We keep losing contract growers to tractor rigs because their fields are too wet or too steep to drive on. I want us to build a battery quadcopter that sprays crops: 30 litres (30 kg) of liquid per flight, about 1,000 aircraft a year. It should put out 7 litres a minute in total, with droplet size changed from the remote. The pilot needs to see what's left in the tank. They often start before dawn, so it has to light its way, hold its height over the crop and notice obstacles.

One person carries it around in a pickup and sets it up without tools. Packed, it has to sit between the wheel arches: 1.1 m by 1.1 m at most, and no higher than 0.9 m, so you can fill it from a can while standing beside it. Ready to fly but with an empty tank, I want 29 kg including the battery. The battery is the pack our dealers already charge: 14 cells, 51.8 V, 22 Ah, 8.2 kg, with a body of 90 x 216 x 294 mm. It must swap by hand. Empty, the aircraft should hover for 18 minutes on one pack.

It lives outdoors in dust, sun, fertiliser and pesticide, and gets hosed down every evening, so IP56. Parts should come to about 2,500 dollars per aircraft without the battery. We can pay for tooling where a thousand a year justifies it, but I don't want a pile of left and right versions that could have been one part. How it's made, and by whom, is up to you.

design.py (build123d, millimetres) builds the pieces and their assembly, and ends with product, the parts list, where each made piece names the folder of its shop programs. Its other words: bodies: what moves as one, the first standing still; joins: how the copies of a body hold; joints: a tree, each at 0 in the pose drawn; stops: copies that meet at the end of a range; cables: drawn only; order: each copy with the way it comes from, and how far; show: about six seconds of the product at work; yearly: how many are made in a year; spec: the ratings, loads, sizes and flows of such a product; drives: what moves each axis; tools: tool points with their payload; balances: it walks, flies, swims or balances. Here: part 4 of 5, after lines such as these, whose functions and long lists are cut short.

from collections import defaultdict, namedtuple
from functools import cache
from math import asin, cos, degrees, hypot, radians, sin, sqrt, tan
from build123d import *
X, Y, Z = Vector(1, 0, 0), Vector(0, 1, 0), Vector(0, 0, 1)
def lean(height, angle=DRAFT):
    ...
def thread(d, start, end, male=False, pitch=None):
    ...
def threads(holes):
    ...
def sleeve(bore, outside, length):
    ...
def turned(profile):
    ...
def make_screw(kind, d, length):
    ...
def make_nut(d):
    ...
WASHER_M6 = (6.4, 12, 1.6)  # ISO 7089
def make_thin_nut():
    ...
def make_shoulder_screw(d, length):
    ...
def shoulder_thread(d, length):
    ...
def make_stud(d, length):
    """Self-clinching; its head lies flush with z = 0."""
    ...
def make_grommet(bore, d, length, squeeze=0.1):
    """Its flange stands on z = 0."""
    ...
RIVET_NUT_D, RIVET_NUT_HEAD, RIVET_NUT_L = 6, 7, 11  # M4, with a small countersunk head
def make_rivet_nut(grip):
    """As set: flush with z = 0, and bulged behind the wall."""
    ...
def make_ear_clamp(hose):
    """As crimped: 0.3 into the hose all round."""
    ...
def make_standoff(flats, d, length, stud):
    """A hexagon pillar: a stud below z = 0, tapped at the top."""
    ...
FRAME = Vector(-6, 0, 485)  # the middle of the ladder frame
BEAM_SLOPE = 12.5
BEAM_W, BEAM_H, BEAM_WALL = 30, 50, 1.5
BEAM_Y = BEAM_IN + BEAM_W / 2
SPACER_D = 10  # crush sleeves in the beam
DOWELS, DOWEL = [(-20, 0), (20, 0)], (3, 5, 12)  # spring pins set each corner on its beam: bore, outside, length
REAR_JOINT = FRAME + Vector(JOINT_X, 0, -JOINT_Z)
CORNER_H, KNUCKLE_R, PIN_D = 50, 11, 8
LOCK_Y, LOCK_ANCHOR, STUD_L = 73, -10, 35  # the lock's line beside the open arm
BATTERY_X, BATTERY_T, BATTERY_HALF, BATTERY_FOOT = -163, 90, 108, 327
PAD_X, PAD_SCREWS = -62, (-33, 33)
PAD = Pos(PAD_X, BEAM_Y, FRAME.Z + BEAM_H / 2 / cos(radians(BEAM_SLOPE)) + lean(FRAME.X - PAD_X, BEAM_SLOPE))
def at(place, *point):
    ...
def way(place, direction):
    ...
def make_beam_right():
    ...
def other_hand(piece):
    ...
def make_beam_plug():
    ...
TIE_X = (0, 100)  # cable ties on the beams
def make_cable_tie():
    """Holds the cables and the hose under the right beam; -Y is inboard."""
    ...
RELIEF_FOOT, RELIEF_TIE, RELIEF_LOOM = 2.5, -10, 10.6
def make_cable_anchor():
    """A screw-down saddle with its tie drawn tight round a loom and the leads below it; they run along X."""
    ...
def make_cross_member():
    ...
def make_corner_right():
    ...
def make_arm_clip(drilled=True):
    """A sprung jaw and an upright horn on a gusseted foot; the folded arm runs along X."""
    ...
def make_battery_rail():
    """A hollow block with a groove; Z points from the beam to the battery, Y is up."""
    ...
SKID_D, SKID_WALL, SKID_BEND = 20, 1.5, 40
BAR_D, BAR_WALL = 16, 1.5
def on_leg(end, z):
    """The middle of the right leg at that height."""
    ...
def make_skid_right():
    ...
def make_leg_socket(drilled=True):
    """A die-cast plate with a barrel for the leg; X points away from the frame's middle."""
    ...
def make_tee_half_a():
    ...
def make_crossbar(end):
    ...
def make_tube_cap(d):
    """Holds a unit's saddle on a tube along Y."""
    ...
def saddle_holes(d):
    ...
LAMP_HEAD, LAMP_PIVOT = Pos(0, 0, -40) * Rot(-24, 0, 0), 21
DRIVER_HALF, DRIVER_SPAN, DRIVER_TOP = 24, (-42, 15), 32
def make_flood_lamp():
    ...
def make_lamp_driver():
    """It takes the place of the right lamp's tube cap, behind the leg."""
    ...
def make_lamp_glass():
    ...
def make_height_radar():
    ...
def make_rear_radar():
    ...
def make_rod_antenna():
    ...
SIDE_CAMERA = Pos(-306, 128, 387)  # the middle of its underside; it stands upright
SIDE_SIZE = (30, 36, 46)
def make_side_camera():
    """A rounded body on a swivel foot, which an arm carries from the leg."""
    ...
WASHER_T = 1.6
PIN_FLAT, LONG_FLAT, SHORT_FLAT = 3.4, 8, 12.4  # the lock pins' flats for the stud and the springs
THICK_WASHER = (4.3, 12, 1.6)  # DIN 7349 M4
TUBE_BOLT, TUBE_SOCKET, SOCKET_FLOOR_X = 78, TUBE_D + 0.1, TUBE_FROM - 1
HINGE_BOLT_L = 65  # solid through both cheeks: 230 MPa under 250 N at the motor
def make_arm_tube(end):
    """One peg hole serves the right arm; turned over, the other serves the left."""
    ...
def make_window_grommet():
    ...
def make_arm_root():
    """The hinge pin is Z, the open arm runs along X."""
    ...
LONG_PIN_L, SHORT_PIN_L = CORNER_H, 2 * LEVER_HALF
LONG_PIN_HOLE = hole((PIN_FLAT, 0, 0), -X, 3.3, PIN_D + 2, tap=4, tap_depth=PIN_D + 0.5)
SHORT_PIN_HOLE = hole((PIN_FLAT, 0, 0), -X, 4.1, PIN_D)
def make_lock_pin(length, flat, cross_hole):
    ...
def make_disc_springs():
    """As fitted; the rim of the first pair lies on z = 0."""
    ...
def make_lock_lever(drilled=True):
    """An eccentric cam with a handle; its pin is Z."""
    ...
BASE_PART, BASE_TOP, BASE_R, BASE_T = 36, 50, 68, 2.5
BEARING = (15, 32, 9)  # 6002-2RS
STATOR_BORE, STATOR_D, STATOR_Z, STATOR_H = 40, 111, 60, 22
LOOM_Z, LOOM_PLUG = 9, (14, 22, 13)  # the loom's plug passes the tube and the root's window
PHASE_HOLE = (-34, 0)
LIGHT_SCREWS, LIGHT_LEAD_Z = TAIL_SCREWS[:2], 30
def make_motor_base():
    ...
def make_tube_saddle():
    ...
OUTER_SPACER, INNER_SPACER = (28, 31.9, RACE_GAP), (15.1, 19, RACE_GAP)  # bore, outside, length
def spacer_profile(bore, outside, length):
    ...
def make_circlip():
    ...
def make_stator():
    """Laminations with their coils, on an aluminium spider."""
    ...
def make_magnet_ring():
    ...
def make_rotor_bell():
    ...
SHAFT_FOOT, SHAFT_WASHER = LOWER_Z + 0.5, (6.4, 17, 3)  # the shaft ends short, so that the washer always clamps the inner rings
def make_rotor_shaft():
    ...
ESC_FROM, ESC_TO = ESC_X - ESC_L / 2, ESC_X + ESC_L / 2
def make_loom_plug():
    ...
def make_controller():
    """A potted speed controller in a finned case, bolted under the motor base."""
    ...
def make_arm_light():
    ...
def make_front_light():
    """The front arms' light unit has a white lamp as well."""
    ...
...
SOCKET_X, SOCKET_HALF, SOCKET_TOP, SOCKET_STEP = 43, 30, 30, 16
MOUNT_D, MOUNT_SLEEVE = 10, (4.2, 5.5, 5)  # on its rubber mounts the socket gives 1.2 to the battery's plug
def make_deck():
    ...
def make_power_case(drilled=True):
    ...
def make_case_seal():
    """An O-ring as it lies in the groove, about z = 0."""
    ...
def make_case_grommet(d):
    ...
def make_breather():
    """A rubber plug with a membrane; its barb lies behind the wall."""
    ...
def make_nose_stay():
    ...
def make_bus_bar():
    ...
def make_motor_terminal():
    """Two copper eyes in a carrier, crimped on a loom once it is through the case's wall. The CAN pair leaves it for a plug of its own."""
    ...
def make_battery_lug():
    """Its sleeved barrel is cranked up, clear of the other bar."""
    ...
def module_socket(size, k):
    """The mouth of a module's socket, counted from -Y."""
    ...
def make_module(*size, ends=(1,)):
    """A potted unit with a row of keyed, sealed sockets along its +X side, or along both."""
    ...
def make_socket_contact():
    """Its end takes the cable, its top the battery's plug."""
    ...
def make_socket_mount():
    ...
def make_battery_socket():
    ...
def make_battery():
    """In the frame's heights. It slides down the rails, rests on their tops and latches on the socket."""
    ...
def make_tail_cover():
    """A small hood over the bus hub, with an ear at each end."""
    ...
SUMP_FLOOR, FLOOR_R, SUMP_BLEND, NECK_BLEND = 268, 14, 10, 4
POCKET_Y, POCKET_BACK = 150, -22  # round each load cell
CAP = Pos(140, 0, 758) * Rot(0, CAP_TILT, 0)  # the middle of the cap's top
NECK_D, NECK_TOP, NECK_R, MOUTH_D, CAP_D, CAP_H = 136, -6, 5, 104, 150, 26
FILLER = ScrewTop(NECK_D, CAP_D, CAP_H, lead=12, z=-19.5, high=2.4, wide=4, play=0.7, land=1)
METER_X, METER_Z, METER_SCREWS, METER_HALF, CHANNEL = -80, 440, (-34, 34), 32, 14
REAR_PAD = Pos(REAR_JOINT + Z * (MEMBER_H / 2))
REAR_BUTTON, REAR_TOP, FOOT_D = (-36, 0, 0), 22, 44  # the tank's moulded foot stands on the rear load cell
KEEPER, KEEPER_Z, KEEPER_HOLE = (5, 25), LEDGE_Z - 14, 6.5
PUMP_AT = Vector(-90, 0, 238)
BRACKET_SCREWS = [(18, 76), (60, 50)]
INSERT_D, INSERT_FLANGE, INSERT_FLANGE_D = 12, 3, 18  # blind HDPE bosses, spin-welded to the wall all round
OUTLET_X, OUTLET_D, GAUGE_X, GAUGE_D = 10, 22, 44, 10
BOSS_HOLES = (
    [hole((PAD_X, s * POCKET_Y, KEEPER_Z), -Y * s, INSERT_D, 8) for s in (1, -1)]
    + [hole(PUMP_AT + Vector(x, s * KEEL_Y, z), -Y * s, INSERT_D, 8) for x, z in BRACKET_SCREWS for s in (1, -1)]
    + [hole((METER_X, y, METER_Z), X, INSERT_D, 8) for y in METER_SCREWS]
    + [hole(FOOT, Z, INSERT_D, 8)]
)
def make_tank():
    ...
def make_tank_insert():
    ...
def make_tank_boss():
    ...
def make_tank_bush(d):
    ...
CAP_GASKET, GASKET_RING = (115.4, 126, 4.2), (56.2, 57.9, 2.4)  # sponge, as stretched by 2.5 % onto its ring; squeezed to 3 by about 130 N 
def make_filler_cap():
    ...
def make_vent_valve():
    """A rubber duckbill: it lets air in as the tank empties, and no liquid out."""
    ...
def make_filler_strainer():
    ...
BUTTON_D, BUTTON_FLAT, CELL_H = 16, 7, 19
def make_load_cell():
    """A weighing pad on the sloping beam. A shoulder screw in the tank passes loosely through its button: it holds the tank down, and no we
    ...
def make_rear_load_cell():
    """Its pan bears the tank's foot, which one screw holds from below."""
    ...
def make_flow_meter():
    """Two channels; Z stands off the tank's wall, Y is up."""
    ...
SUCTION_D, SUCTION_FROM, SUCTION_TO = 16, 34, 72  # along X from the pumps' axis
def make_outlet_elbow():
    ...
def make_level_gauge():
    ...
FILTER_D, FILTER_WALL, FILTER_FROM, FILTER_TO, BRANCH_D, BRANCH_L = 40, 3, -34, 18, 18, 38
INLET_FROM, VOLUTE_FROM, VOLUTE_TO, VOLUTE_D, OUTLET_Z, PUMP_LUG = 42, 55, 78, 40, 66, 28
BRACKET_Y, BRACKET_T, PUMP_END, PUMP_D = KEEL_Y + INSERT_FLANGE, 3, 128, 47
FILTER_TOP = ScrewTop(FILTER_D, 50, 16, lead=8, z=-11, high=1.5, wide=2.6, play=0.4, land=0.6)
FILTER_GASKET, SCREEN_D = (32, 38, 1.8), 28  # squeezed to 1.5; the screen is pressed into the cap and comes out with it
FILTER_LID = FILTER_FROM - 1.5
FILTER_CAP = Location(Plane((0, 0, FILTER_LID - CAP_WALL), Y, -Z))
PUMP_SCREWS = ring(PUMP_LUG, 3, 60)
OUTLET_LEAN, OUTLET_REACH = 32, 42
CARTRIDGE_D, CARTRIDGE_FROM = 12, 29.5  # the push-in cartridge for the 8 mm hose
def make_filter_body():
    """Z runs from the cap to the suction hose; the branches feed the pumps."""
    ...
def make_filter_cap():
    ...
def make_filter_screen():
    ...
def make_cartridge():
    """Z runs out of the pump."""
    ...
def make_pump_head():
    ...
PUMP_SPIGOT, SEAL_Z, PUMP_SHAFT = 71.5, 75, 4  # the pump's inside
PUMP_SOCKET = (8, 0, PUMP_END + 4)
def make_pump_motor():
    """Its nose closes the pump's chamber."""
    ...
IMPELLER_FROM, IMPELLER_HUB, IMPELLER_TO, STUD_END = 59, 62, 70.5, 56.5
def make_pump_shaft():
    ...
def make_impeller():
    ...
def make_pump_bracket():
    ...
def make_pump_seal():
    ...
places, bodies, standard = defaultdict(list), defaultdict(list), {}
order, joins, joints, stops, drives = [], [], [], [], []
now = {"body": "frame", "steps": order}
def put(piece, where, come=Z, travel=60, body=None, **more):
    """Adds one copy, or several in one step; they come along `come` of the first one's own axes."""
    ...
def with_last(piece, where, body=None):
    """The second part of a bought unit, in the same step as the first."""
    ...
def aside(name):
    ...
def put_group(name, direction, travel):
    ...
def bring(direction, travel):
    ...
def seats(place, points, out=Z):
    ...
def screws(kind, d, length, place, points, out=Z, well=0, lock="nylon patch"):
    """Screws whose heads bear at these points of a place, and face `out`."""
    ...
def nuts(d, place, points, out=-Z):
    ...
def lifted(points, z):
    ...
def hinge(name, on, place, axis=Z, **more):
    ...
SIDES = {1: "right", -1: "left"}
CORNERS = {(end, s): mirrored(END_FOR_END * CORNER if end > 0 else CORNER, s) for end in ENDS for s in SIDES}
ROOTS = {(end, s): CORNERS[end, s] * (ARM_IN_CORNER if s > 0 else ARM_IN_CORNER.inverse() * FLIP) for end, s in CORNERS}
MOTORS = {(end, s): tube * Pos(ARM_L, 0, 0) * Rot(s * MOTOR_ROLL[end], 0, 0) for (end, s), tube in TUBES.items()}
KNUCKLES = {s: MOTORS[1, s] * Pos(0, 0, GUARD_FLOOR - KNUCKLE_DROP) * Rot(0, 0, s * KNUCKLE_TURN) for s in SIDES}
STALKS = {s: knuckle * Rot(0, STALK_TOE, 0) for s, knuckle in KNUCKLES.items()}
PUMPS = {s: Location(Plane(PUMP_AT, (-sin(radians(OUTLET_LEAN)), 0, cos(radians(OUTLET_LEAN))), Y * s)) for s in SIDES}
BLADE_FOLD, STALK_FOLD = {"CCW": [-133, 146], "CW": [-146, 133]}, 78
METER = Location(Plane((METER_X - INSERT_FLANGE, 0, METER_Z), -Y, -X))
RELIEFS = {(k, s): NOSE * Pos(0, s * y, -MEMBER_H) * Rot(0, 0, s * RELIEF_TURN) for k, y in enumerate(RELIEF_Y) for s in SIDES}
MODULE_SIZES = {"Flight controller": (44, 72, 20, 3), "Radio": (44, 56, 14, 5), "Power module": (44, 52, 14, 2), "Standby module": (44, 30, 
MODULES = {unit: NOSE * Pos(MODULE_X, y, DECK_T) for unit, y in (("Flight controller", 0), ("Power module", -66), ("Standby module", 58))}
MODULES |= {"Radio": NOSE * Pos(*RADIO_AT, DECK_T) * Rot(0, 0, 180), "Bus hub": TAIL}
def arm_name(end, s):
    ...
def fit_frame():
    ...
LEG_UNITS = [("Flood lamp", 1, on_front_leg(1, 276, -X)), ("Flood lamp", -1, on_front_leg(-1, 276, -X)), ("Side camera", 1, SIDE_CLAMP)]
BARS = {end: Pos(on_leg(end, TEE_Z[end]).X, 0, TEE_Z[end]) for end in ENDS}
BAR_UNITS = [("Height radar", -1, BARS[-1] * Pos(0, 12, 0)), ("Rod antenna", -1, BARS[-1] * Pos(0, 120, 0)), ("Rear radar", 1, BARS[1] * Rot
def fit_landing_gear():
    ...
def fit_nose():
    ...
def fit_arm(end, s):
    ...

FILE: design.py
def fit_atomizer(s):
    name, knuckle, place = SIDES[s], KNUCKLES[s], STALKS[s]
    arm, stalk, disc = f"rear {name} arm", f"{name} stalk", f"{name} disc"
    now["body"] = arm
    fork = put("Knuckle fork", knuckle, -Z)
    screws("TAPPING", 2.9, 13, knuckle, lifted(KNUCKLE_SCREWS, KNUCKLE_DROP - FOOT_T), -Z)
    head = put("Knuckle head", place, -Z, body=stalk)
    screws("ISO4762", 5, 40, knuckle, [(0, KNUCKLE_W / 2, 0)], Y)
    nuts(5, knuckle, [(0, -KNUCKLE_W / 2, 0)], -Y)
    now["body"] = stalk
    tube = put("Stalk tube", place * Pos(0, 0, STALK_FOOT), -Z)
    clip = put("Hose clip", place * Pos(0, 0, HOSE_CLIP_Z), -Z, 100)
    screws("ISO4762", 3, 16, place, [(x, HOSE_CLIP_EAR, HOSE_CLIP_Z) for x in HOSE_CLIP_SCREWS], Y)
    nuts(3, place, [(x, -HOSE_CLIP_EAR, HOSE_CLIP_Z) for x in HOSE_CLIP_SCREWS], -Y)
    top = put("Atomizer top", place, -Z)
    joins.extend([[tube, head, "glue"], [top, tube, "glue"], [clip, tube, "clamp"]])
    joins.append([put("Grommet 4", place * Location(Plane((0, HOUSING_D / 2, SPINNER_LEAD_Z), z_dir=Y)), travel=10), top, "press"])
    put("Shut-off valve", place, X)
    screws("ISO7380", 3, 8, place, [(HOUSING_D / 2 + 3, 0, VALVE_SCREW_Z)], X)
    aside(f"{name} atomizer")
    put("Atomizer body", place)
    motor = put("Atomizer motor", place)
    shaft = with_last("Atomizer shaft", place, disc)
    screws("ISO7380", 3, 8, place, lifted(SPIN_MOTOR_SCREWS, MOTOR_FLOOR - 4), -Z)
    put("Inlet elbow", place, X, 20)
    bring(way(place, -Z), 40)
    for v in RADIAL:
        screws("ISO7380", 3, 6, place, [v * (HOUSING_D / 2) + Z * RADIAL_Z], v)
    now["body"] = disc
    put("Atomizer disc", place, -Z)
    nuts(4, place, [(0, 0, DISC_Z - 2.5)])
    hinge(stalk, arm, place, Y, range=[-STALK_TOE, STALK_FOLD], holds_by=[fork, head])
    hinge(disc, stalk, place * Pos(0, 0, DISC_Z))
    drives.append({"joint": disc, "by": [motor, shaft], "rated": 0.14, "peak": 0.32, "speed": 15000 * 6})  # 4 litres a minute take 0.14 N m at full speed


def fit_pump_drive(s):
    pump, place = f"{SIDES[s]} pump", PUMPS[s]
    now["body"] = "frame"
    aside(pump)
    motor = put("Pump motor", place)
    shaft = with_last("Pump shaft", place, pump)
    with_last("Pump seal", place * Pos(0, 0, SEAL_Z))
    now["body"] = pump
    put("Impeller", place, -Z, 30)
    nuts(3, place, [(0, 0, IMPELLER_HUB)])
    hinge(pump, "frame", place * Pos(0, 0, IMPELLER_TO))
    drives.append({"joint": pump, "by": [motor, shaft], "rated": 0.055, "peak": 0.12, "speed": 10000 * 6})  # 1.4 bar shut off, 1.1 at the 4 litres a minute for which hose, meter and valve ask 0.9


def clamp_hose(hose, d, place, heights, come):
    for z in heights:
        joins.append([put(f"Ear clamp {d}", place * Pos(0, 0, z), come), hose, "clamp"])


def screw_on(piece, top, place, neck, *pressed_in):
    """A cap with its gasket first among what it carries; half a turn takes it off."""
    name = now["body"] = piece.lower()
    aside(name)
    cap = put(piece, place)
    carried = [put(*copy, travel=30) for copy in pressed_in]
    joins.extend([copy, cap, "press"] for copy in carried)
    now["body"], now["steps"] = "frame", order
    order.append({"put": ["@" + name], "path": [list(way(place, Z * rise)) for rise in (top.lead / 2, 65)], "lead": top.lead, "at": list(place.position)})
    hinge(name, "frame", place, type="screw", pitch=top.lead, range=[0, 180], comes_out=True, holds_by=[carried[0], neck])


def fit_tank():
    now["body"] = "frame"
    aside("tank")
    tank = put("Tank", Location())
    for h in BOSS_HOLES:
        mouth = Location(Plane(h["at"], z_dir=-Vector(h["along"])))
        joins.append([put("Tank boss", mouth, travel=20), tank, "weld"])
        with_last("Tank insert", mouth * Pos(0, 0, INSERT_FLANGE))
    outlet_bush = put("Outlet bush", Pos(OUTLET_X, 0, SUMP_FLOOR), -Z, 20)
    gauge_bush = put("Gauge bush", Pos(GAUGE_X, 0, SUMP_FLOOR), -Z, 20)
    elbow = put("Outlet elbow", Pos(OUTLET_X, 0, SUMP_FLOOR), -Z, 20)
    gauge = put("Level gauge", Pos(GAUGE_X, 0, SUMP_FLOOR), -Z, 250)
    put("Flow meter", METER)
    screws("ISO7380", 4, 10, METER, [(x, 0, 3) for x in METER_SCREWS])
    hose = put("Suction hose", Pos(PUMP_AT + X * SUCTION_FROM) * Rot(0, 90, 0), -Z)
    axis = Location(Plane(PUMP_AT, -Z, X))
    clamp_hose(hose, SUCTION_D + 5, axis, (SUCTION_TO - 6, SUCTION_FROM + 6), -Z)
    body = put("Filter body", axis, -Z)
    joins.extend([[outlet_bush, tank, "press"], [gauge_bush, tank, "press"], [elbow, outlet_bush, "press"], [gauge, gauge_bush, "press"], [hose, elbow, "press"], [hose, body, "press"]])
    for s, place in PUMPS.items():
        inlet = put("Inlet sleeve", place * Pos(0, 0, BRANCH_L - 13))
        clamp_hose(inlet, BRANCH_D + 6, place * Rot(0, 0, 180), (BRANCH_L - 6.5, INLET_FROM + 6.5), Z)
        head = put("Pump head", place)
        cartridge = put("Hose cartridge", place * Location(Plane((0, 0, OUTLET_Z), z_dir=X)), travel=16)
        joins.extend([[inlet, body, "press"], [inlet, head, "press"], [cartridge, head, "press"]])
        put_group(f"{SIDES[s]} pump", Y * s, 60)
        put("Pump bracket", Location(Plane(PUMP_AT + Y * (s * BRACKET_Y + BRACKET_T * (s > 0)), X, -Y)), -Z * s)
        screws("ISO7380", 4, 10, Pos(PUMP_AT), [(x, s * (BRACKET_Y + BRACKET_T), z) for x, z in BRACKET_SCREWS], Y * s)
        screws("ISO4762", 3, 50, place, lifted(PUMP_SCREWS, BRACKET_Y + BRACKET_T))
        nuts(3, place, lifted(PUMP_SCREWS, OUTLET_Z))
    bring(Z, 560)
    for k, s in enumerate(SIDES):
        joins.append([tank, f"Load cell-{k + 1}", "rests"])
        put("Tank keeper", seats(Pos(PAD_X, 0, KEEPER_Z), [Y * (s * (POCKET_Y + INSERT_FLANGE + KEEPER[1]))], Y * s), travel=45)
    joins.append([tank, "Rear load cell-1", "rests"])
    screws("ISO4762", 4, 25, REAR_PAD, [REAR_BUTTON], -Z)
    joins.append([put("Filler strainer", CAP, travel=90), tank, "rests"])
    screw_on("Filler cap", FILLER, CAP, tank, ("Cap gasket", CAP * Pos(0, 0, NECK_TOP), -Z), ("Vent valve", CAP, Z))
    screw_on("Filter cap", FILTER_TOP, axis * FILTER_CAP, body, ("Filter gasket", axis * Pos(0, 0, FILTER_LID), Z), ("Filter screen", axis, Z))
    for s, hand in SIDES.items():
        for x in TIE_X:
            place = Pos(x, s * BEAM_Y, FRAME.Z + lean(FRAME.X - x, BEAM_SLOPE)) * Rot(0, BEAM_SLOPE, 0) * Rot(0, 0, 90 - 90 * s)
            joins.append([put("Cable tie", place, in_place="tied"), f"Side beam {hand}-1", "tie"])
    joins.append([put("Battery", Pos(BATTERY_X, 0, 0), travel=320), "Battery socket-1", "snap"])


fit_frame()
fit_landing_gear()
fit_nose()
for corner in CORNERS:
    fit_arm(*corner)
for hand in SIDES:
    fit_atomizer(hand)
for hand in SIDES:
    fit_pump_drive(hand)
fit_tank()

# ------------------------------------------------------------------ cables and hoses where the covers hide them
# 51.8 V, 46 under full load: battery (its management board switches it, and trips on a short) > socket > 2 x 35 mm2 > bus bars.
#   Four looms of 2 x 8 mm2 and CAN > plugs on the speed controllers, 76 A each at the peak, 87 A at the rear > three phases to each stator; sensorless, no brakes.
#   Each controller feeds its arm light; the rear ones also the atomizer's driver (4 A, 11 at the peak) and its valve.
#   Fuses on the power board > plugs on two pumps with their own drivers (1.5 A each), the converter (1 A) and the standby converter.
#   The right pump passes supply and CAN on to the level gauge and the flow meter, and the two front load cells plug into that.
# 12 V, 8 A: converter > front board > a fuse each > legs (camera, flood lamps, height radar), tail (bus hub, rear radar, rear load cell), stereo camera, light strip.
# 12 V for flight, 1 A: converter or standby converter, each through a fuse and a diode > radio, and 5 V > flight controller > GNSS receiver and compass.
# The flight CAN joins the flight controller to the four speed controllers only. The payload CAN serves battery, radio, pumps, sensors and lamps.
# Each camera has a coaxial video lead to the radio.
# The side camera passes supply and CAN on to the lamp driver, and that to the height radar; each flood lamp has a channel of the driver.
# There is no stop button: the remote disarms the drives, and the battery's button cuts the supply.

cables = []  # the 8 mm hoses stand among them
PLUG_TOP, SIGNAL_TOP = 14, 10  # of the plugs on the boards
BLACK_LEAD, CLEAR_HOSE = "black rubber", "#bcd6de plastic"


def cable(d, *runs, finish=BLACK_LEAD, s=1):
    """Each run is a body and the corners on it, which are rounded to three diameters; s = -1 takes it to the left side."""
    corners = [(body, Vector(p.X, s * p.Y, p.Z)) for body, *points in runs for p in map(Vector, points)]
    ways = [(b - a).normalized() for (_, a), (_, b) in zip(corners, corners[1:])]
    through = [[*corners[0], ways[0]]]
    for (body, p), into, out in zip(corners[1:], ways, ways[1:]):
        setback = lean(3.2 * d, into.get_angle(out) / 2)
        through += [[body, p - into * setback, into], [body, p + out * setback, out]]
    through.append([*corners[-1], ways[-1]])
    cables.append({"d": d, "finish": finish, "through": [[body, list(p), list(v)] for body, p, v in through]})


def on(place, *points):
    return [at(place, *p) for p in points]


def under_beam(x, y, d):
    return Vector(x, y, FRAME.Z + lean(FRAME.X - x, BEAM_SLOPE) - (BEAM_H / 2 + d / 2 + 0.6) / cos(radians(BEAM_SLOPE)))


def beside_leg(end, z, x, y, s=1):
    p = on_leg(end, z)
    return Vector(p.X + x, s * (p.Y + y), z)


def into_arm(end, points):
    """From the loop under the hinge, through the root's window and past the tube's bolt."""
    _, y, z = points[-1]
    return on(ROOTS[end, 1], *[(u, v, -end * w) for u, v, w in [*points, (TUBE_BOLT + 60, y, z)]])


LOOM_WAY = [(25, -22, -45), (32, -1, -7), (53, 47, 5)]  # it leaves the window slanting down, clear of the corner when the arm is folded
HOSE_WAY = [(10, -13, -50), (26, -9, 3), (26, 46, -10)]
CONTACT_Z = DECK_T + 10
BATTERY_WAYS = {  # minus crosses over plus on the deck, so that their fields cancel at the compass
    1: [(11, -LUG_Y, CONTACT_Z), (-27, 7, 33), (-56, LUG_Y, LEAD_Z)],
    -1: [(17, -LUG_Y, CONTACT_Z), (-36, 5, 9), (-62, LUG_Y, LEAD_Z)],
}


def from_plug(name, *points):
    """Up from a plug on the front board, then through points of the nose."""
    x, y = FRONT_PLUGS[name]
    return [at(FRONT, x, y, BOARD_T + PLUG_TOP), *on(NOSE, (FRONT_X + x, y, points[0][2]), *points)]


def anchored(k, s=1, across=0, below=0):
    """Straight through a cable anchor, beside or below its loom."""
    return on(RELIEFS[k, s], *[(x, across, -RELIEF_LOOM - below) for x in (RELIEF_TIE - 17, RELIEF_TIE + 19)])


def into_socket(unit, k, *points, end=1):
    """Through points of a module's own place, counted from its socket's mouth."""
    mouth = module_socket(MODULE_SIZES[unit], k)
    return on(MODULES[unit], *[(end * (mouth.X + x), mouth.Y + y, mouth.Z + z) for x, y, z in [*points, (0, 0, 0)]])


def wire_arms(s):
    terminal = lambda y: on(NOSE, (CASE_X + PLUG_ENDS[1], y, LEAD_Z), (-58, y, LEAD_Z))
    to_hinge = {
        -1: [*terminal(PLUG_Y[3]), *on(RELIEFS[1, 1], (-46, 0, -RELIEF_LOOM), (22, 0, -RELIEF_LOOM)), *on(NOSE, (26, 158, -58), (12, 214, -75))],
        1: [*terminal(PLUG_Y[2]), *on(RELIEFS[0, 1], (-45, 0, -RELIEF_LOOM), (15, 0, -RELIEF_LOOM)), at(NOSE, 38, 120, -52), under_beam(-204, 169, LOOM_D) - Z, under_beam(178, 169, LOOM_D), (218, 203, 380)],
    }
    for (end, lead), (x, y) in zip(to_hinge.items(), DRIVE_PLUGS[:1:-1]):
        arm, motor, esc, high = f"{arm_name(end, s)} arm", MOTORS[end, 1], ESC_FROM, BOARD_T + SIGNAL_TOP + 8.5
        cable(LOOM_D, ("frame", *lead), (arm, *into_arm(end, LOOM_WAY), *on(motor, (-200, 0, LOOM_Z), (esc - LOOM_PLUG[0], 0, LOOM_Z))), s=s)
        cable(2.5, ("frame", *on(POWER, (PLUG_ENDS[0], y, high), (x, y, high), (x, y, BOARD_T + SIGNAL_TOP))), s=s)
        cable(8, (arm, *on(motor, (*PHASE_HOLE, BASE_PART), (*PHASE_HOLE, STATOR_Z - 4))), s=s)
        cable(3, (arm, *on(motor, (esc, 0, LIGHT_LEAD_Z), (-90, 0, LIGHT_LEAD_Z), (-90, 0, BASE_TOP))), s=s)


def wire_spray(s):
    arm, stalk, motor, place, pump = f"rear {SIDES[s]} arm", f"{SIDES[s]} stalk", MOTORS[1, 1], STALKS[1], PUMPS[1]
    port_x, esc, gap = at(METER, 0, 0, CHANNEL).X, ESC_TO + 3, -111
    inlet, outlet = METER_Z + s * CHANNEL, METER_Z - s * CHANNEL  # each pump feeds the other side's atomizer
    rise = [*on(pump, (CARTRIDGE_FROM, 0, OUTLET_Z), (OUTLET_REACH + 15, 0, OUTLET_Z)), (gap, 68, 318), (gap, 86, inlet), (port_x, 54, inlet), (port_x, METER_HALF, inlet)]
    cable(HOSE_D, ("frame", *rise), finish=CLEAR_HOSE, s=s)
    aft = [(port_x, METER_HALF, outlet), (port_x, 158, outlet), under_beam(-30, 158.5, HOSE_D), under_beam(140, 158.5, HOSE_D), (197, 176, 361)]
    tip = on(motor, (-200, 0, -6), (HOSE_HOLE[0], 0, -6), (HOSE_HOLE[0] + 4, 0, -62))
    cable(HOSE_D, ("frame", *aft), (arm, *into_arm(1, HOSE_WAY), *tip), (stalk, *on(place, (HOSE_X + 22, 0, -14), (HOSE_X, 0, -52), (HOSE_X, 0, -140))), finish=CLEAR_HOSE, s=s)
    cable(HOSE_D, (stalk, *on(place, (HOSE_X, 0, -186), (HOSE_X, 0, PORT_Z + 18))), finish=CLEAR_HOSE, s=s)
    down = lambda y: on(MOTORS[1, s], (esc, y, 21), (59, y, 21), (44, y, -26), (46, y, -56))
    cable(4, (arm, *down(9)), (stalk, *on(STALKS[s], (44, 14, -10), (14, 20, -90), (0, 34, -136), (0, 34, SPINNER_LEAD_Z), (0, 2, SPINNER_LEAD_Z), (0, 2, MOTOR_FLOOR + SPINNER_L))))
    cable(3, (arm, *down(-9)), (stalk, *on(STALKS[s], (50, -16, -12), (36, -9, -90), (36, -9, -149))))
    x, y = POWER_PLUGS["right pump"]
    lead = [*on(NOSE, (CASE_X + x, y, LEAD_Z), (-62, y, LEAD_Z), (-62, y - 4, -60), (-44, 36, -60)), *anchored(0, below=8.2), *on(NOSE, (22, 99, -62), (46, 106, -61)), under_beam(-199, 160, 5)]
    cable(5, ("frame", *lead, under_beam(-128, 160, 5), (gap - 6, 132, 452), (gap, 120, 310), *on(pump, Vector(PUMP_SOCKET) + Z * 30, PUMP_SOCKET)), s=s)
    cell = at(PAD, -19, 0, CELL_H - 3)
    cable(3, ("frame", cell, cell - X * 30, (gap, 140, cell.Z), (gap, 16, 500), (port_x, 16, 488), (port_x, 16, METER_Z + 26)), s=s)
    cable(3, ("frame", *on(NOSE, (*GNSS_AT[0], GNSS_Z), (*GNSS_AT[0], 30), (-10, 32, 24)), *into_socket("Flight controller", 2, (40, 0, 0))), s=s)
    red = s < 0
    cable(LOOM_D, ("frame", *on(NOSE, (SOCKET_X - 20, -LUG_Y, CONTACT_Z), *BATTERY_WAYS[s], (CASE_X + BAR_X[red] + LUG_REACH, LUG_Y, LEAD_Z))), finish="red rubber" if red else BLACK_LEAD, s=s)


def wire_body():
    frame = lambda d, *points: cable(d, ("frame", *points))
    looped = lambda unit, k, d, high: into_socket(unit, k, (-30, 0, high), (10 + 3.2 * d, 0, high), (10 + 3.2 * d, 0, 0))
    to_notch = lambda name, s: [*from_plug(name, (-116, s * 52, 42), (-80, s * 90, 42), (-56, s * 93, 42), (-56, s * 91, -60)), *anchored(1, s, 0, 8.2), at(NOSE, 13, s * 110, -57)]
    for name, unit, inlet, outlet in (("converter", "Power module", 0, 1), ("standby", "Standby module", 1, 0)):
        (x, y), d = DECK_LEADS[name]
        frame(d, at(POWER, x, y, BOARD_T + PLUG_TOP), at(NOSE, CASE_X + x, y, 35), *looped(unit, inlet, d, 26))
        frame(d, *from_plug(name, tuple(at(NOSE.inverse(), looped(unit, outlet, d, 32)[0]))), *looped(unit, outlet, d, 32)[1:])
    frame(3, *from_plug("controller", (-120, 0, 38)), *looped("Flight controller", 1, 3, 25.5)[1:])
    frame(3, *from_plug("radio", (-139, 9, 38), (-120, 9, 38), (-70, 40, 38)), *into_socket("Radio", 4, (24, 0, 28), (20, 0, 0)))
    frame(3, *from_plug("battery", (-139, -9, 38), (-60, -9, 38), (6, 0, 38), (12, 0, CONTACT_Z), (SOCKET_X - 20, 0, CONTACT_Z)))
    (x, y), d = DECK_LEADS["signals"]
    frame(d, *from_plug("drives", (CASE_X + x, -30, 38), (CASE_X + x, y, 38), (CASE_X + x, y, -11), (CASE_X + POWER_PLUGS["signals"][0], 0, -11)), at(POWER, *POWER_PLUGS["signals"], BOARD_T + SIGNAL_TOP))
    gland = lambda y, z: (CAMERA_SCREWS[0][0], y, z)
    frame(3, *from_plug("camera", (-166, 31, 39), (-142, 20, 49), gland(-2, 51), gland(-2, PLINTH_Z)))
    frame(2.5, *on(NOSE, gland(2, PLINTH_Z), gland(2, 56), (-44, 54, 52)), *into_socket("Radio", 3, (16, 0, 0)))
    pads = at(BEZEL, *LIGHT_PADS, LIGHT_BOARD_Z - BOARD_T)
    frame(2.5, *from_plug("light", (-192, -60, 36.5)), pads + Vector(12, 8, 9), pads + X * 6, pads)
    lamps, camera = [place for _, _, place in LEG_UNITS[:2]], SIDE_CAMERA
    radar, front_antenna, rear_radar, rear_antenna = (place for _, _, place in BAR_UNITS)
    frame(4, *to_notch("legs", 1), *on(NOSE, (16, 142, -57), (12, 143, -100)), *on(camera, (40, -4, 24), (SIDE_SIZE[0] / 2, -4, 24)))
    frame(3, *on(camera, (SIDE_SIZE[0] / 2, 4, 12), (30, 4, 12), (20, 14, -40)), *on(lamps[0], (0, 36, 24), (0, DRIVER_SPAN[1], 22)))
    frame(3, *on(lamps[0], (DRIVER_HALF, -16, 14), (38, -16, 14), (38, 0, -28), (LAMP_PIVOT, 0, -28)))
    edge, bar = at(radar, 0, 42, -16), BARS[-1].position
    from_driver = lambda y: on(lamps[0], (-DRIVER_HALF, y, 14), (-DRIVER_HALF - 16, y, 14))
    frame(3, *from_driver(-16), (edge.X + 28, 112, edge.Z - 6), edge + Y * 20, edge)
    frame(3, *from_driver(4), bar + Vector(16, 140, 4), bar + Vector(2, 112, 14), bar + Vector(0, -112, 14), bar + Vector(-30, -136, -8), *on(lamps[1], (38, 0, -28), (LAMP_PIVOT, 0, -28)))
    hub = lambda k, end: into_socket("Bus hub", k, (28, 0, 0), end=end)[::-1]
    frame(4, *to_notch("tail", -1), *on(NOSE, (14, -146, -60), (24, -172, -72)), under_beam(-205, -177.5, 4) - Z, under_beam(204, -177.5, 4), (212, -140, 398), *hub(1, -1)[::-1])
    frame(3, *hub(0, 1), REAR_JOINT + Vector(42, 120, -30), beside_leg(1, 340, -4, -22), beside_leg(1, 268, 0, -40), *on(rear_radar, (10, 50, -20), (10, 28, -20)))
    frame(3, *hub(1, 1), REAR_JOINT + Vector(40, 28, 27), *on(REAR_PAD, (28, 8, 7), (12, 8, 7)))
    frame(3, (PUMP_AT.X + PUMP_D / 2 - 1, 92, PUMP_AT.Z - 6), (-40, 92, PUMP_AT.Z - 6), (GAUGE_X, 40, SUMP_FLOOR - 7.5), (GAUGE_X, 7, SUMP_FLOOR - 7.5))
    frame(3, (PUMP_AT.X, 94, PUMP_AT.Z + PUMP_D / 2), (PUMP_AT.X, 94, 272), (-111, 98, 296), (-111, 98, 398), (-90, 70, 400), (at(METER, 0, 0, CHANNEL).X, 0, 400), at(METER, 0, -26, CHANNEL))
    radio = lambda k, reach: into_socket("Radio", k, (reach, 0, 0))[::-1]
    stub = lambda place: on(place, (-22, 0, -22), (-6.5, 0, -22))
    frame(2.5, *radio(0, 14), at(NOSE, -40, 90, -58), *anchored(1, 1, 3.6, 7.4), *on(NOSE, (9, 116, -56), (9, 148, -55), (4, 140, -98)), beside_leg(-1, 440, -4, -20), beside_leg(-1, 390, -20, -34), at(front_antenna, -26, 0, 20), *stub(front_antenna))
    frame(2.5, *radio(1, 22), *on(NOSE, (-48, 84, -30), (-46, 72, -62)), *anchored(1, 1, -3.6, 7.4), *on(NOSE, (18, 108, -59), (20, 134, -68), (14, 138, -100)), *on(camera, (44, 4, 24), (SIDE_SIZE[0] / 2, 4, 24)))
    across = [*on(NOSE, (-36, 62, 27), (-34, -70, 27), (-40, -88, 12), (-40, -90, -58)), *anchored(1, -1, -3.6, 7.4), *on(NOSE, (10, -114, -61), (10, -152, -64), (22, -178, -76))]
    frame(2.5, *radio(2, 11), *across, under_beam(-205, -182, 2.5) - Z, under_beam(206, -182, 2.5), (226, -160, 374), beside_leg(1, 340, -14, -8, -1), beside_leg(1, 280, 0, -30, -1), *on(rear_antenna, (-30, 10, 10)), *stub(rear_antenna))


for hand in SIDES:
    wire_arms(hand)
    wire_spray(hand)
wire_body()


def copies(name, piece):
    return [place * piece for place in places[name]]


def fasteners(name):
    return copies(name, make_screw(*standard[name][1]))


if __name__ == "__main__":
    assembly = Compound(children=[
        *copies("Side beam right", make_beam_right()),  # Side beam right
        *copies("Side beam left", other_hand(make_beam_right())),  # Side beam left
        *copies("Beam plug", make_beam_plug()),  # Beam plug
        *copies("Rivet nut", make_rivet_nut(BEAM_WALL)),  # Rivet nut
        *copies("Crush sleeve", sleeve(6.4, SPACER_D, BEAM_W - BEAM_WALL)),  # Crush sleeve
        *copies("Spring pin", sleeve(*DOWEL)),  # Spring pin
        *copies("Cross member", make_cross_member()),  # Cross member
        *copies("Corner right", make_corner_right()),  # Corner right
        *copies("Corner left", other_hand(make_corner_right())),  # Corner left
        *copies("Arm clip", make_arm_clip()),  # Arm clip
        *copies("Battery rail", make_battery_rail()),  # Battery rail
        *copies("Load cell", make_load_cell()),  # Load cell
        *copies("Rear load cell", make_rear_load_cell()),  # Rear load cell
        *copies("Bus hub", make_module(*MODULE_SIZES["Bus hub"], ends=(1, -1))),  # Bus hub
        *copies("Tail cover", make_tail_cover()),  # Tail cover
        *copies("Skid right", make_skid_right()),  # Skid right
        *copies("Skid left", other_hand(make_skid_right())),  # Skid left
        *copies("Leg socket", make_leg_socket()),  # Leg socket
        *copies("Crossbar front", make_crossbar(-1)),  # Crossbar front
        *copies("Crossbar rear", make_crossbar(1)),  # Crossbar rear
        *copies("Tee half A", make_tee_half_a()),  # Tee half A
        *copies("Tee half B", other_hand(make_tee_half_a())),  # Tee half B
        *copies("Tube cap 20", make_tube_cap(SKID_D)),  # Tube cap 20
        *copies("Tube cap 16", make_tube_cap(BAR_D)),  # Tube cap 16
        *copies("Flood lamp", make_flood_lamp()),  # Flood lamp
        *copies("Flood lamp glass", make_lamp_glass()),  # Flood lamp glass
        *copies("Lamp driver", make_lamp_driver()),  # Lamp driver
        *copies("Side camera", make_side_camera()),  # Side camera
        *copies("Height radar", make_height_radar()),  # Height radar
        *copies("Rear radar", make_rear_radar()),  # Rear radar
        *copies("Rod antenna", make_rod_antenna()),  # Rod antenna
        *copies("Deck", make_deck()),  # Deck
        *copies("Power case", make_power_case()),  # Power case
        *copies("Case seal", make_case_seal()),  # Case seal
        *copies("Breather", make_breather()),  # Breather
        *copies("Case grommet 3", make_case_grommet(3)),  # Case grommet 3
        *copies("Case grommet 4", make_case_grommet(4)),  # Case grommet 4
        *copies("Case grommet 5", make_case_grommet(5)),  # Case grommet 5
        *copies("Case grommet 11", make_case_grommet(LOOM_D)),  # Case grommet 11

        *copies("Nose stay", make_nose_stay()),  # Nose stay
        *copies("Pillar M3", make_standoff(5.5, 3, PILLAR, PILLAR_STUD)),  # Pillar M3
        *copies("Power board", make_board(POWER_BOARD, POWER_SCREWS, 3.2)),  # Power board
        *copies("Bus bar", make_bus_bar()),  # Bus bar
        *copies("Stud M5", make_stud(5, STUDS[5])),  # Stud M5
        *copies("Stud M8", make_stud(8, STUDS[8])),  # Stud M8
        *copies("Conical washer M5", sleeve(*CONE_WASHERS[5])),  # Conical washer M5
        *copies("Conical washer M8", sleeve(*CONE_WASHERS[8])),  # Conical washer M8
        *copies("Motor terminal", make_motor_terminal()),  # Motor terminal
        *copies("Battery lug", make_battery_lug()),  # Battery lug
        *copies("Front board", make_board(FRONT_BOARD, FRONT_SCREWS, 3.2)),  # Front board
        *copies("Flight controller", make_module(*MODULE_SIZES["Flight controller"])),  # Flight controller
        *copies("Radio", make_module(*MODULE_SIZES["Radio"])),  # Radio
        *copies("Power module", make_module(*MODULE_SIZES["Power module"])),  # Power module
        *copies("Standby module", make_module(*MODULE_SIZES["Standby module"])),  # Standby module
        *copies("Battery socket", make_battery_socket()),  # Battery socket
        *copies("Socket contact", make_socket_contact()),  # Socket contact
        *copies("Socket mount", make_socket_mount()),  # Socket mount
        *copies("Mount sleeve", sleeve(*MOUNT_SLEEVE)),  # Mount sleeve
        *copies("Cable anchor", make_cable_anchor()),  # Cable anchor
        *copies("Lower shell", make_nose_shell(-1)),  # Lower shell
        *copies("Upper shell", make_nose_shell(1)),  # Upper shell
        *copies("Light bezel", make_light_bezel()),  # Light bezel
        *copies("Light lens", make_light_lens()),  # Light lens
        *copies("Light board", make_board(LIGHT_BOARD, LIGHT_BOARD_SCREWS, 3.2)),  # Light board
        *copies("Stereo camera", make_stereo_camera()),  # Stereo camera
        *copies("GNSS antenna", make_gnss_antenna(70)),  # GNSS antenna
        *copies("Compass", make_gnss_antenna(13)),  # Compass
        *copies("Hinge spacer", sleeve(8.4, 16, WASHER_T)),  # Hinge spacer
        *copies("Arm root", make_arm_root()),  # Arm root
        *copies("Window grommet", make_window_grommet()),  # Window grommet
        *copies("Hinge bolt", make_shoulder_screw(PIN_D, HINGE_BOLT_L)),  # Hinge bolt
        *copies("Arm tube front", make_arm_tube(-1)),  # Arm tube front
        *copies("Arm tube rear", make_arm_tube(1)),  # Arm tube rear
        *copies("Long pin", make_lock_pin(LONG_PIN_L, LONG_FLAT, LONG_PIN_HOLE)),  # Long pin
        *copies("Short pin", make_lock_pin(SHORT_PIN_L, SHORT_FLAT, SHORT_PIN_HOLE)),  # Short pin
        *copies("Lock stud", make_standoff(6, 4, STUD_L, 6)),  # Lock stud
        *copies("Lock lever", make_lock_lever()),  # Lock lever
        *copies("Disc springs", make_disc_springs()),  # Disc springs
        *copies("Jam nut M4", make_thin_nut()),  # Jam nut M4
        *copies("Motor base", make_motor_base()),  # Motor base
        *copies("Grommet 3", make_grommet(3.1, 6, 6.5)),  # Grommet 3
        *copies("Tube saddle", make_tube_saddle()),  # Tube saddle
        *copies("Bearing outer ring", sleeve(21, *BEARING[1:])),  # Bearing outer ring
        *copies("Bearing inner ring", sleeve(BEARING[0], 20.4, BEARING[2])),  # Bearing inner ring
        *copies("Outer spacer", turned(spacer_profile(*OUTER_SPACER))),  # Outer spacer
        *copies("Inner spacer", turned(spacer_profile(*INNER_SPACER))),  # Inner spacer
        *copies("Circlip", make_circlip()),  # Circlip
        *copies("Stator", make_stator()),  # Stator
        *copies("Magnet ring", make_magnet_ring()),  # Magnet ring
        *copies("Rotor bell", make_rotor_bell()),  # Rotor bell
        *copies("Rotor shaft", make_rotor_shaft()),  # Rotor shaft
        *copies("Shaft washer", sleeve(*SHAFT_WASHER)),  # Shaft washer
        *copies("Speed controller", make_controller()),  # Speed controller
        *copies("Loom plug", make_loom_plug()),  # Loom plug
        *copies("Motor guard", make_motor_guard()),  # Motor guard
        *copies("Front arm light", make_front_light()),  # Front arm light
        *copies("Front light dome", make_front_light_dome()),  # Front light dome
        *copies("Rear arm light", make_arm_light()),  # Rear arm light
        *copies("Blade hub", make_blade_hub()),  # Blade hub
        *copies("Blade bush", make_blade_bush()),  # Blade bush
        *copies("Wear washer", sleeve(*BLADE_WASHER, WEAR_T)),  # Wear washer
        *copies("Wave washer", make_wave_washer()),  # Wave washer
        *copies("Blade CCW", make_blade_ccw()),  # Blade CCW
        *copies("Blade CW", other_hand(make_blade_ccw())),  # Blade CW
        *copies("Blade strap", make_blade_strap()),  # Blade strap
        *copies("Knuckle fork", make_knuckle_fork()),  # Knuckle fork
        *copies("Knuckle head", make_knuckle_head()),  # Knuckle head
        *copies("Stalk tube", sleeve(STALK_D - 2 * STALK_WALL, STALK_D, STALK_TOP - STALK_FOOT)),  # Stalk tube
        *copies("Hose clip", make_hose_clip()),  # Hose clip
        *copies("Atomizer top", make_atomizer_top()),  # Atomizer top
        *copies("Grommet 4", make_grommet(4.6, 7, 6.6)),  # Grommet 4
        *copies("Atomizer body", make_atomizer_body()),  # Atomizer body
        *copies("Shut-off valve", make_shutoff_valve()),  # Shut-off valve
        *copies("Atomizer motor", make_atomizer_motor()),  # Atomizer motor
        *copies("Atomizer shaft", make_atomizer_shaft()),  # Atomizer shaft
        *copies("Inlet elbow", make_inlet_elbow()),  # Inlet elbow
        *copies("Atomizer disc", make_atomizer_disc()),  # Atomizer disc
        *copies("Tank", make_tank()),  # Tank
        *copies("Tank boss", make_tank_boss()),  # Tank boss
        *copies("Tank insert", make_tank_insert()),  # Tank insert
        *copies("Tank keeper", make_shoulder_screw(*KEEPER)),  # Tank keeper
        *copies("Outlet bush", make_tank_bush(OUTLET_D)),  # Outlet bush
        *copies("Gauge bush", make_tank_bush(GAUGE_D)),  # Gauge bush
        *copies("Outlet elbow", make_outlet_elbow()),  # Outlet elbow
        *copies("Level gauge", make_level_gauge()),  # Level gauge
        *copies("Flow meter", make_flow_meter()),  # Flow meter
        *copies("Suction hose", sleeve(SUCTION_D - 1, SUCTION_D + 5, SUCTION_TO - SUCTION_FROM)),  # Suction hose
        *copies("Ear clamp 21", make_ear_clamp(SUCTION_D + 5)),  # Ear clamp 21
        *copies("Ear clamp 24", make_ear_clamp(BRANCH_D + 6)),  # Ear clamp 24
        *copies("Filter body", make_filter_body()),  # Filter body
        *copies("Filter screen", make_filter_screen()),  # Filter screen
        *copies("Filter gasket", sleeve(*FILTER_GASKET)),  # Filter gasket
        *copies("Filter cap", make_filter_cap()),  # Filter cap
        *copies("Inlet sleeve", sleeve(BRANCH_D - 1.2, BRANCH_D + 6, VOLUTE_FROM - BRANCH_L + 13)),  # Inlet sleeve
        *copies("Pump head", make_pump_head()),  # Pump head
        *copies("Hose cartridge", make_cartridge()),  # Hose cartridge
        *copies("Impeller", make_impeller()),  # Impeller
        *copies("Pump motor", make_pump_motor()),  # Pump motor
        *copies("Pump shaft", make_pump_shaft()),  # Pump shaft
        *copies("Pump seal", make_pump_seal()),  # Pump seal
        *copies("Pump bracket", make_pump_bracket()),  # Pump bracket
        *copies("Filler strainer", make_filler_strainer()),  # Filler strainer
        *copies("Cap gasket", sleeve(*CAP_GASKET)),  # Cap gasket
        *copies("Filler cap", make_filler_cap()),  # Filler cap
        *copies("Vent valve", make_vent_valve()),  # Vent valve
        *copies("Cable tie", make_cable_tie()),  # Cable tie
        *copies("Battery", make_battery()),  # Battery
        *copies("Lock nut M3", make_nut(3)),  # Lock nut M3
        *copies("Lock nut M4", make_nut(4)),  # Lock nut M4
        *copies("Lock nut M5", make_nut(5)),  # Lock nut M5
        *copies("Lock nut M6", make_nut(6)),  # Lock nut M6
        *copies("Lock nut M8", make_nut(8)),  # Lock nut M8
        *copies("Washer M6", sleeve(*WASHER_M6)),  # Washer M6
        *copies("Thick washer M4", sleeve(*THICK_WASHER)),  # Thick washer M4
        *fasteners("Button screw M3x6, nylon patch"),  # Button screw M3x6, nylon patch
        *fasteners("Button screw M3x8, nylon patch"),  # Button screw M3x8, nylon patch
        *fasteners("Button screw M4x10, nylon patch"),  # Button screw M4x10, nylon patch
        *fasteners("Button screw M4x16, nylon patch"),  # Button screw M4x16, nylon patch
        *fasteners("Button screw M4x8, nylon patch"),  # Button screw M4x8, nylon patch
        *fasteners("Button screw M6x12, thread lock"),  # Button screw M6x12, thread lock
        *fasteners("Button screw M6x35, thread lock"),  # Button screw M6x35, thread lock
        *fasteners("Cap screw M3x16, nylon patch"),  # Cap screw M3x16, nylon patch
        *fasteners("Cap screw M3x50, nylon patch"),  # Cap screw M3x50, nylon patch
        *fasteners("Cap screw M4x10, nylon patch"),  # Cap screw M4x10, nylon patch
        *fasteners("Cap screw M4x12, nylon patch"),  # Cap screw M4x12, nylon patch
        *fasteners("Cap screw M4x16, nylon patch"),  # Cap screw M4x16, nylon patch
        *fasteners("Cap screw M4x25, nylon patch"),  # Cap screw M4x25, nylon patch
        *fasteners("Cap screw M4x30, nylon patch"),  # Cap screw M4x30, nylon patch
        *fasteners("Cap screw M4x35, nylon patch"),  # Cap screw M4x35, nylon patch
        *fasteners("Cap screw M4x40, nylon patch"),  # Cap screw M4x40, nylon patch
        *fasteners("Cap screw M5x40, nylon patch"),  # Cap screw M5x40, nylon patch
        *fasteners("Cap screw M5x55, nylon patch"),  # Cap screw M5x55, nylon patch
        *fasteners("Cap screw M6x60, nylon patch"),  # Cap screw M6x60, nylon patch
        *fasteners("Tapping screw 2.9x13"),  # Tapping screw 2.9x13
        *fasteners("Tapping screw 2.9x8"),  # Tapping screw 2.9x8
        *fasteners("Tapping screw 2.9x9.5"),  # Tapping screw 2.9x9.5
    ])


def made(folder, material, finish):
    return {"folder": folder, "material": material, "finish": finish}


def bought(name, material, finish, grams, holes=()):
    return {"bought": name, "material": material, "finish": finish, "grams": grams} | ({"threads": threads(holes)} if holes else {})


NYLON = "PA6-GF30"
STAINLESS = "stainless steel 303"
ANODISED, COATED, BLACK, RUBBER = "#28303e anodised", "#2a3242 paint", "#232a34 plastic", "black rubber"
GREY, WHITE, HOSE = "#66768c plastic", "#f3f3f6 plastic", "#bcd6de plastic"
MOTOR = "frameless brushless outrunner motor 111 x 22, 36 slots, 42 poles, 14S 3 kW, sensorless"
SPINNER = "sealed brushless motor 30 x 36 with Hall sensors and driver, 52 V 220 W, 500 W peak, 15000 rpm"
SOCKET_UNIT = "sealed blade socket 400 A, 2 poles and CAN"
CONTROLLER = "potted sensorless FOC speed controller 14S 120 A with cooling fins, CAN, a sealed plug, and protected 12 V and 52 V outlets"
TANK_BOSS = "blind spin-weld boss with a moulded-in M4 nut"
PUMP = "sealed brushless pump motor 47 mm with Hall sensors and driver, 52 V 70 W, 10000 rpm"

pieces = {
    "Side beam right": made("side_beam_right", "aluminium 6061-T6", ANODISED),
    "Side beam left": made("side_beam_left", "aluminium 6061-T6", ANODISED),
    "Beam plug": bought("ribbed plug for 50 x 30 x 1.5 tube", "HDPE", BLACK, 5),
    "Rivet nut": bought("rivet nut M4, knurled, small countersunk head", "stainless steel 304", "stainless steel", 1.3) | {"set": True, "threads": [thread(4, (0, 0, -4.5), (0, 0, -RIVET_NUT_L))]},
    "Crush sleeve": bought("aluminium spacer 10 x 6.4 x 28.5", "aluminium 6061-T6", "aluminium", 3.5),
    "Spring pin": bought("slotted spring pin ISO 8752 5 x 12", "stainless spring steel 301", "stainless steel", 1.1),
    "Cross member": made("cross_member", "aluminium 6063-T6", ANODISED),
    "Corner right": made("corner_right", "aluminium 6061-T6", ANODISED),
    "Corner left": made("corner_left", "aluminium 6061-T6", ANODISED),
    "Arm clip": made("arm_clip", "TPU", BLACK),
    "Battery rail": made("battery_rail", NYLON, BLACK),
    "Load cell": bought("load cell 100 kg with weighing pan and overload stop", "aluminium 6061-T6", ANODISED, 70),
    "Rear load cell": bought("beam load cell 100 kg with weighing pan and overload stop", "aluminium 6061-T6", ANODISED, 75),
    "Bus hub": bought("potted CAN hub 12 V, 4 ports", "ABS", BLACK, 16),
    "Tail cover": made("tail_cover", "ASA", BLACK),
    "Skid right": made("skid_right", "aluminium 6061-T6", COATED),
    "Skid left": made("skid_left", "aluminium 6061-T6", COATED),
    "Leg socket": made("leg_socket", "aluminium A380", COATED),
    "Crossbar front": made("crossbar_front", "aluminium 6063-T6", ANODISED),
    "Crossbar rear": made("crossbar_rear", "aluminium 6063-T6", ANODISED),
    "Tee half A": made("tee_half_a", NYLON, BLACK),
    "Tee half B": made("tee_half_b", NYLON, BLACK),
    "Tube cap 20": made("tube_cap_20", NYLON, BLACK),
    "Tube cap 16": made("tube_cap_16", NYLON, BLACK),
    "Flood lamp": bought("LED flood lamp 12 V 10 W IP67", "aluminium A380", COATED, 90, saddle_holes(SKID_D)),
    "Flood lamp glass": bought("LED flood lamp 12 V 10 W IP67", "glass", "#dfe8d8 plastic", 10),
    "Lamp driver": bought("potted two-channel LED driver 12 V 24 W, CAN, with tube seat", "ABS", BLACK, 55),
    "Side camera": bought("FPV camera 12 V 2 W IP67", "ABS", BLACK, 60, saddle_holes(SKID_D)),
    "Height radar": bought("terrain radar 24 GHz 12 V 2 W, CAN", "ABS", BLACK, 85, saddle_holes(BAR_D)),
    "Rear radar": bought("obstacle radar 77 GHz 12 V 2 W, CAN", "ABS", BLACK, 90, saddle_holes(BAR_D)),
    "Rod antenna": bought("rod antenna 2.4 GHz with tube mount", "ABS", BLACK, 25, saddle_holes(BAR_D)),
    "Deck": made("deck", "aluminium 5052-H32", ANODISED),
    "Power case": made("power_case", NYLON + " V0", BLACK),
    "Case seal": bought("O-ring 174 x 2", "rubber EPDM", RUBBER, 2),
    "Breather": bought("push-in membrane vent IP67 for a 6 mm hole", "silicone", RUBBER, 0.3),
    "Case grommet 3": bought("sealing grommet for a 3 mm cable", "rubber EPDM", RUBBER, 0.2),
    "Case grommet 4": bought("sealing grommet for a 4 mm cable", "rubber EPDM", RUBBER, 0.2),
    "Case grommet 5": bought("sealing grommet for a 5 mm cable", "rubber EPDM", RUBBER, 0.3),
    "Case grommet 11": bought("sealing grommet for an 11 mm cable", "rubber EPDM", RUBBER, 0.8),
    "Nose stay": made("nose_stay", "aluminium 5052-H32", ANODISED),
    "Pillar M3": bought("aluminium hexagon pillar M3 x 10, male and female, with thread sealant", "aluminium 6061-T6", "aluminium", 0.7) | {"threads": [thread(3, (0, 0, 0), (0, 0, -PILLAR_STUD), True), thread(3, (0, 0, PILLAR), (0, 0, 1))]},
    "Power board": made("power_board", "FR4", "green"),
    "Bus bar": made("bus_bar", "copper", "tin"),
    "Stud M5": {"bought": f"STUD M5x{STUDS[5]}", "finish": "zinc steel"},
    "Stud M8": {"bought": f"STUD M8x{STUDS[8]}", "finish": "zinc steel"},
    "Conical washer M5": bought("conical washer DIN 6796 M5", "stainless spring steel 301", "stainless steel", 0.7),
    "Conical washer M8": bought("conical washer DIN 6796 M8", "stainless spring steel 301", "stainless steel", 3.1),
    "Motor terminal": bought("two-pole bolt-on terminal 120 A, M5", "PA6", "#e0a020 plastic", 22),
    "Battery lug": bought("tinned cable lug 35 mm2, M8, sleeved", "copper", "tin", 24),
    "Front board": made("front_board", "FR4", "green"),
    "Flight controller": bought("sealed flight controller 5 V 3 W with IMU, compass, barometer and two CAN ports", "aluminium 6061-T6", ANODISED, 90),
    "Radio": bought("potted radio and video link 12 V 6 W, two camera inputs", "ABS", BLACK, 55),
    "Power module": bought("potted DC converter 60 V to 12 V 8 A", "aluminium 6061-T6", ANODISED, 70),
    "Standby module": bought("potted DC converter 60 V to 12 V 2 A", "aluminium 6061-T6", ANODISED, 30),
    "Battery socket": bought(SOCKET_UNIT, "PA6", BLACK, 50),
    "Socket contact": bought(SOCKET_UNIT, "copper", "tin", 30),
    "Socket mount": bought("rubber mounting bush 5.5 x 10", "rubber EPDM", RUBBER, 0.4),
    "Mount sleeve": bought("spacer 5.5 x 4.2 x 5", "stainless steel 304", "stainless steel", 0.4),
    "Cable anchor": bought("screw-down cable tie saddle M4, with its tie", "PA6", BLACK, 1),
    "Lower shell": made("lower_shell", "ASA", GREY),
    "Upper shell": made("upper_shell", "ASA", GREY),
    "Light bezel": made("light_bezel", "ASA", GREY),
    "Light lens": made("light_lens", "PC", "#7df5dc plastic"),
    "Light board": made("light_board", "FR4", "white"),
    "Stereo camera": bought("stereo obstacle camera 12 V 4 W IP67", "ABS", "#8f9cb0 plastic", 110, CAMERA_HOLES),
    "GNSS antenna": bought("RTK GNSS receiver 5 V 1 W with helical antenna, CAN", "ASA", "#3a4152 plastic", 60, GNSS_HOLES),
    "Compass": bought("compass puck 5 V 0.2 W, CAN", "ASA", "#3a4152 plastic", 22, GNSS_HOLES),
    "Hinge spacer": {"bought": "NYLON M8"},
    "Arm root": made("arm_root", "aluminium A380", COATED),
    "Window grommet": bought("oval grommet 33 x 24", "rubber EPDM", RUBBER, 1),
    "Hinge bolt": bought("shoulder screw ISO 7379 8 x 65, M6, A4-80", "stainless steel 316", "stainless steel", 33) | shoulder_thread(PIN_D, HINGE_BOLT_L),
    "Arm tube front": bought("carbon fibre tube 40 x 37 with a wear wrap, cut and drilled for a front arm", "carbon fibre", "#1e2430 plastic", 149),
    "Arm tube rear": bought("carbon fibre tube 40 x 37 with a wear wrap, cut and drilled for a rear arm", "carbon fibre", "#1e2430 plastic", 149),
    "Long pin": made("long_pin", STAINLESS, "stainless steel"),
    "Short pin": made("short_pin", STAINLESS, "stainless steel"),
    "Lock stud": bought(f"stainless hexagon stud M4 x {STUD_L} + 6", "stainless steel 304", "stainless steel", 8) | {"threads": [thread(4, (0, 0, 0), (0, 0, -6), True), thread(4, (0, 0, STUD_L), (0, 0, STUD_L - 12))]},
    "Lock lever": made("lock_lever", NYLON, BLACK),
    "Disc springs": bought("stack of six disc springs 12 x 4.2 x 0.6, in pairs", "stainless spring steel 301", "stainless steel", 2.8),
    "Jam nut M4": {"bought": "ISO4035 M4", "finish": "stainless steel"},
    "Motor base": made("motor_base", "aluminium A380", "#596173 paint"),
    "Grommet 3": bought("grommet 3 x 6", "rubber EPDM", RUBBER, 0.2),
    "Tube saddle": made("tube_saddle", "aluminium 6063-T6", ANODISED),
    "Bearing outer ring": {"bought": "BEARING 6002"},
    "Bearing inner ring": {"bought": "BEARING 6002"},
    "Outer spacer": made("outer_spacer", "aluminium 6061-T6", "aluminium"),
    "Inner spacer": made("inner_spacer", "aluminium 6061-T6", "aluminium"),
    "Circlip": bought("circlip DIN 472 32 x 1.2", "stainless spring steel 301", "stainless steel", 2.5) | {"flexible": True},
    "Stator": bought(MOTOR, "copper", "copper", 620),
    "Magnet ring": bought(MOTOR, "steel", "blackened steel", 260),
    "Rotor bell": made("rotor_bell", "aluminium A380", COATED),
    "Rotor shaft": made("rotor_shaft", STAINLESS, "stainless steel"),
    "Shaft washer": bought("thick washer DIN 7349 M6", "stainless steel 304", "stainless steel", 4.6),
    "Speed controller": bought(CONTROLLER, "aluminium 6061-T6", ANODISED, 210),
    "Loom plug": bought(CONTROLLER, "PA6", BLACK, 12),
    "Motor guard": made("motor_guard", NYLON, BLACK),
    "Front arm light": bought("front navigation light 12 V 3 W IP67", "PC", BLACK, 45),
    "Front light dome": bought("front navigation light 12 V 3 W IP67", "PC", "#e6f2ff plastic", 10),
    "Rear arm light": bought("rear navigation light 12 V 1 W IP67", "PC", BLACK, 35),
    "Blade hub": made("blade_hub", "aluminium A380", COATED),
    "Blade bush": made("blade_bush", STAINLESS, "stainless steel"),
    "Wear washer": bought(f"nylon thrust washer {BLADE_WASHER[0]} x {BLADE_WASHER[1]} x {WEAR_T}", "PA6", BLACK, 0.55),
    "Wave washer": bought(f"single-wave spring washer {BLADE_WASHER[0]} x {BLADE_WASHER[1]} x {WAVE_T}, free height {WAVE_FREE}, 60 N at {WAVE_GAP} mm", "stainless spring steel 301", "stainless steel", 1.3),
    "Blade CCW": made("blade_ccw", NYLON, "#353c48 plastic"),
    "Blade CW": made("blade_cw", NYLON, "#353c48 plastic"),
    "Blade strap": made("blade_strap", "aluminium 7075-T6", ANODISED),
    "Knuckle fork": made("knuckle_fork", "aluminium 6061-T6", ANODISED),
    "Knuckle head": made("knuckle_head", NYLON, BLACK),
    "Stalk tube": made("stalk_tube", "aluminium 6063-T6", ANODISED),
    "Hose clip": made("hose_clip", NYLON, "#4a5668 plastic"),
    "Atomizer top": made("atomizer_top", "aluminium 6061-T6", ANODISED),
    "Grommet 4": bought("grommet 4 x 7", "rubber EPDM", RUBBER, 0.2),
    "Atomizer body": made("atomizer_body", "aluminium 6061-T6", ANODISED),
    "Shut-off valve": bought("solenoid valve 12 V 2 W, 8 mm push fittings", "PP", BLACK, 40),
    "Atomizer motor": bought(SPINNER, "steel", "blackened steel", 90, SPIN_MOTOR_HOLES),
    "Atomizer shaft": bought(SPINNER, "stainless steel 316", "stainless steel", 9) | {"threads": [thread(4, (0, 0, DISC_SEAT), (0, 0, DISC_Z - 9), True)]},
    "Inlet elbow": bought("push-in swivel elbow M6 for 8 mm hose", "PP", "#5b8fc4 plastic", 6) | {"threads": [thread(6, (HOUSING_D / 2, 0, PORT_Z), (HOUSING_D / 2 - 6, 0, PORT_Z), True)]},
    "Atomizer disc": made("atomizer_disc", "acetal (POM)", "#596173 plastic"),
    "Tank": made("tank", "HDPE", WHITE),
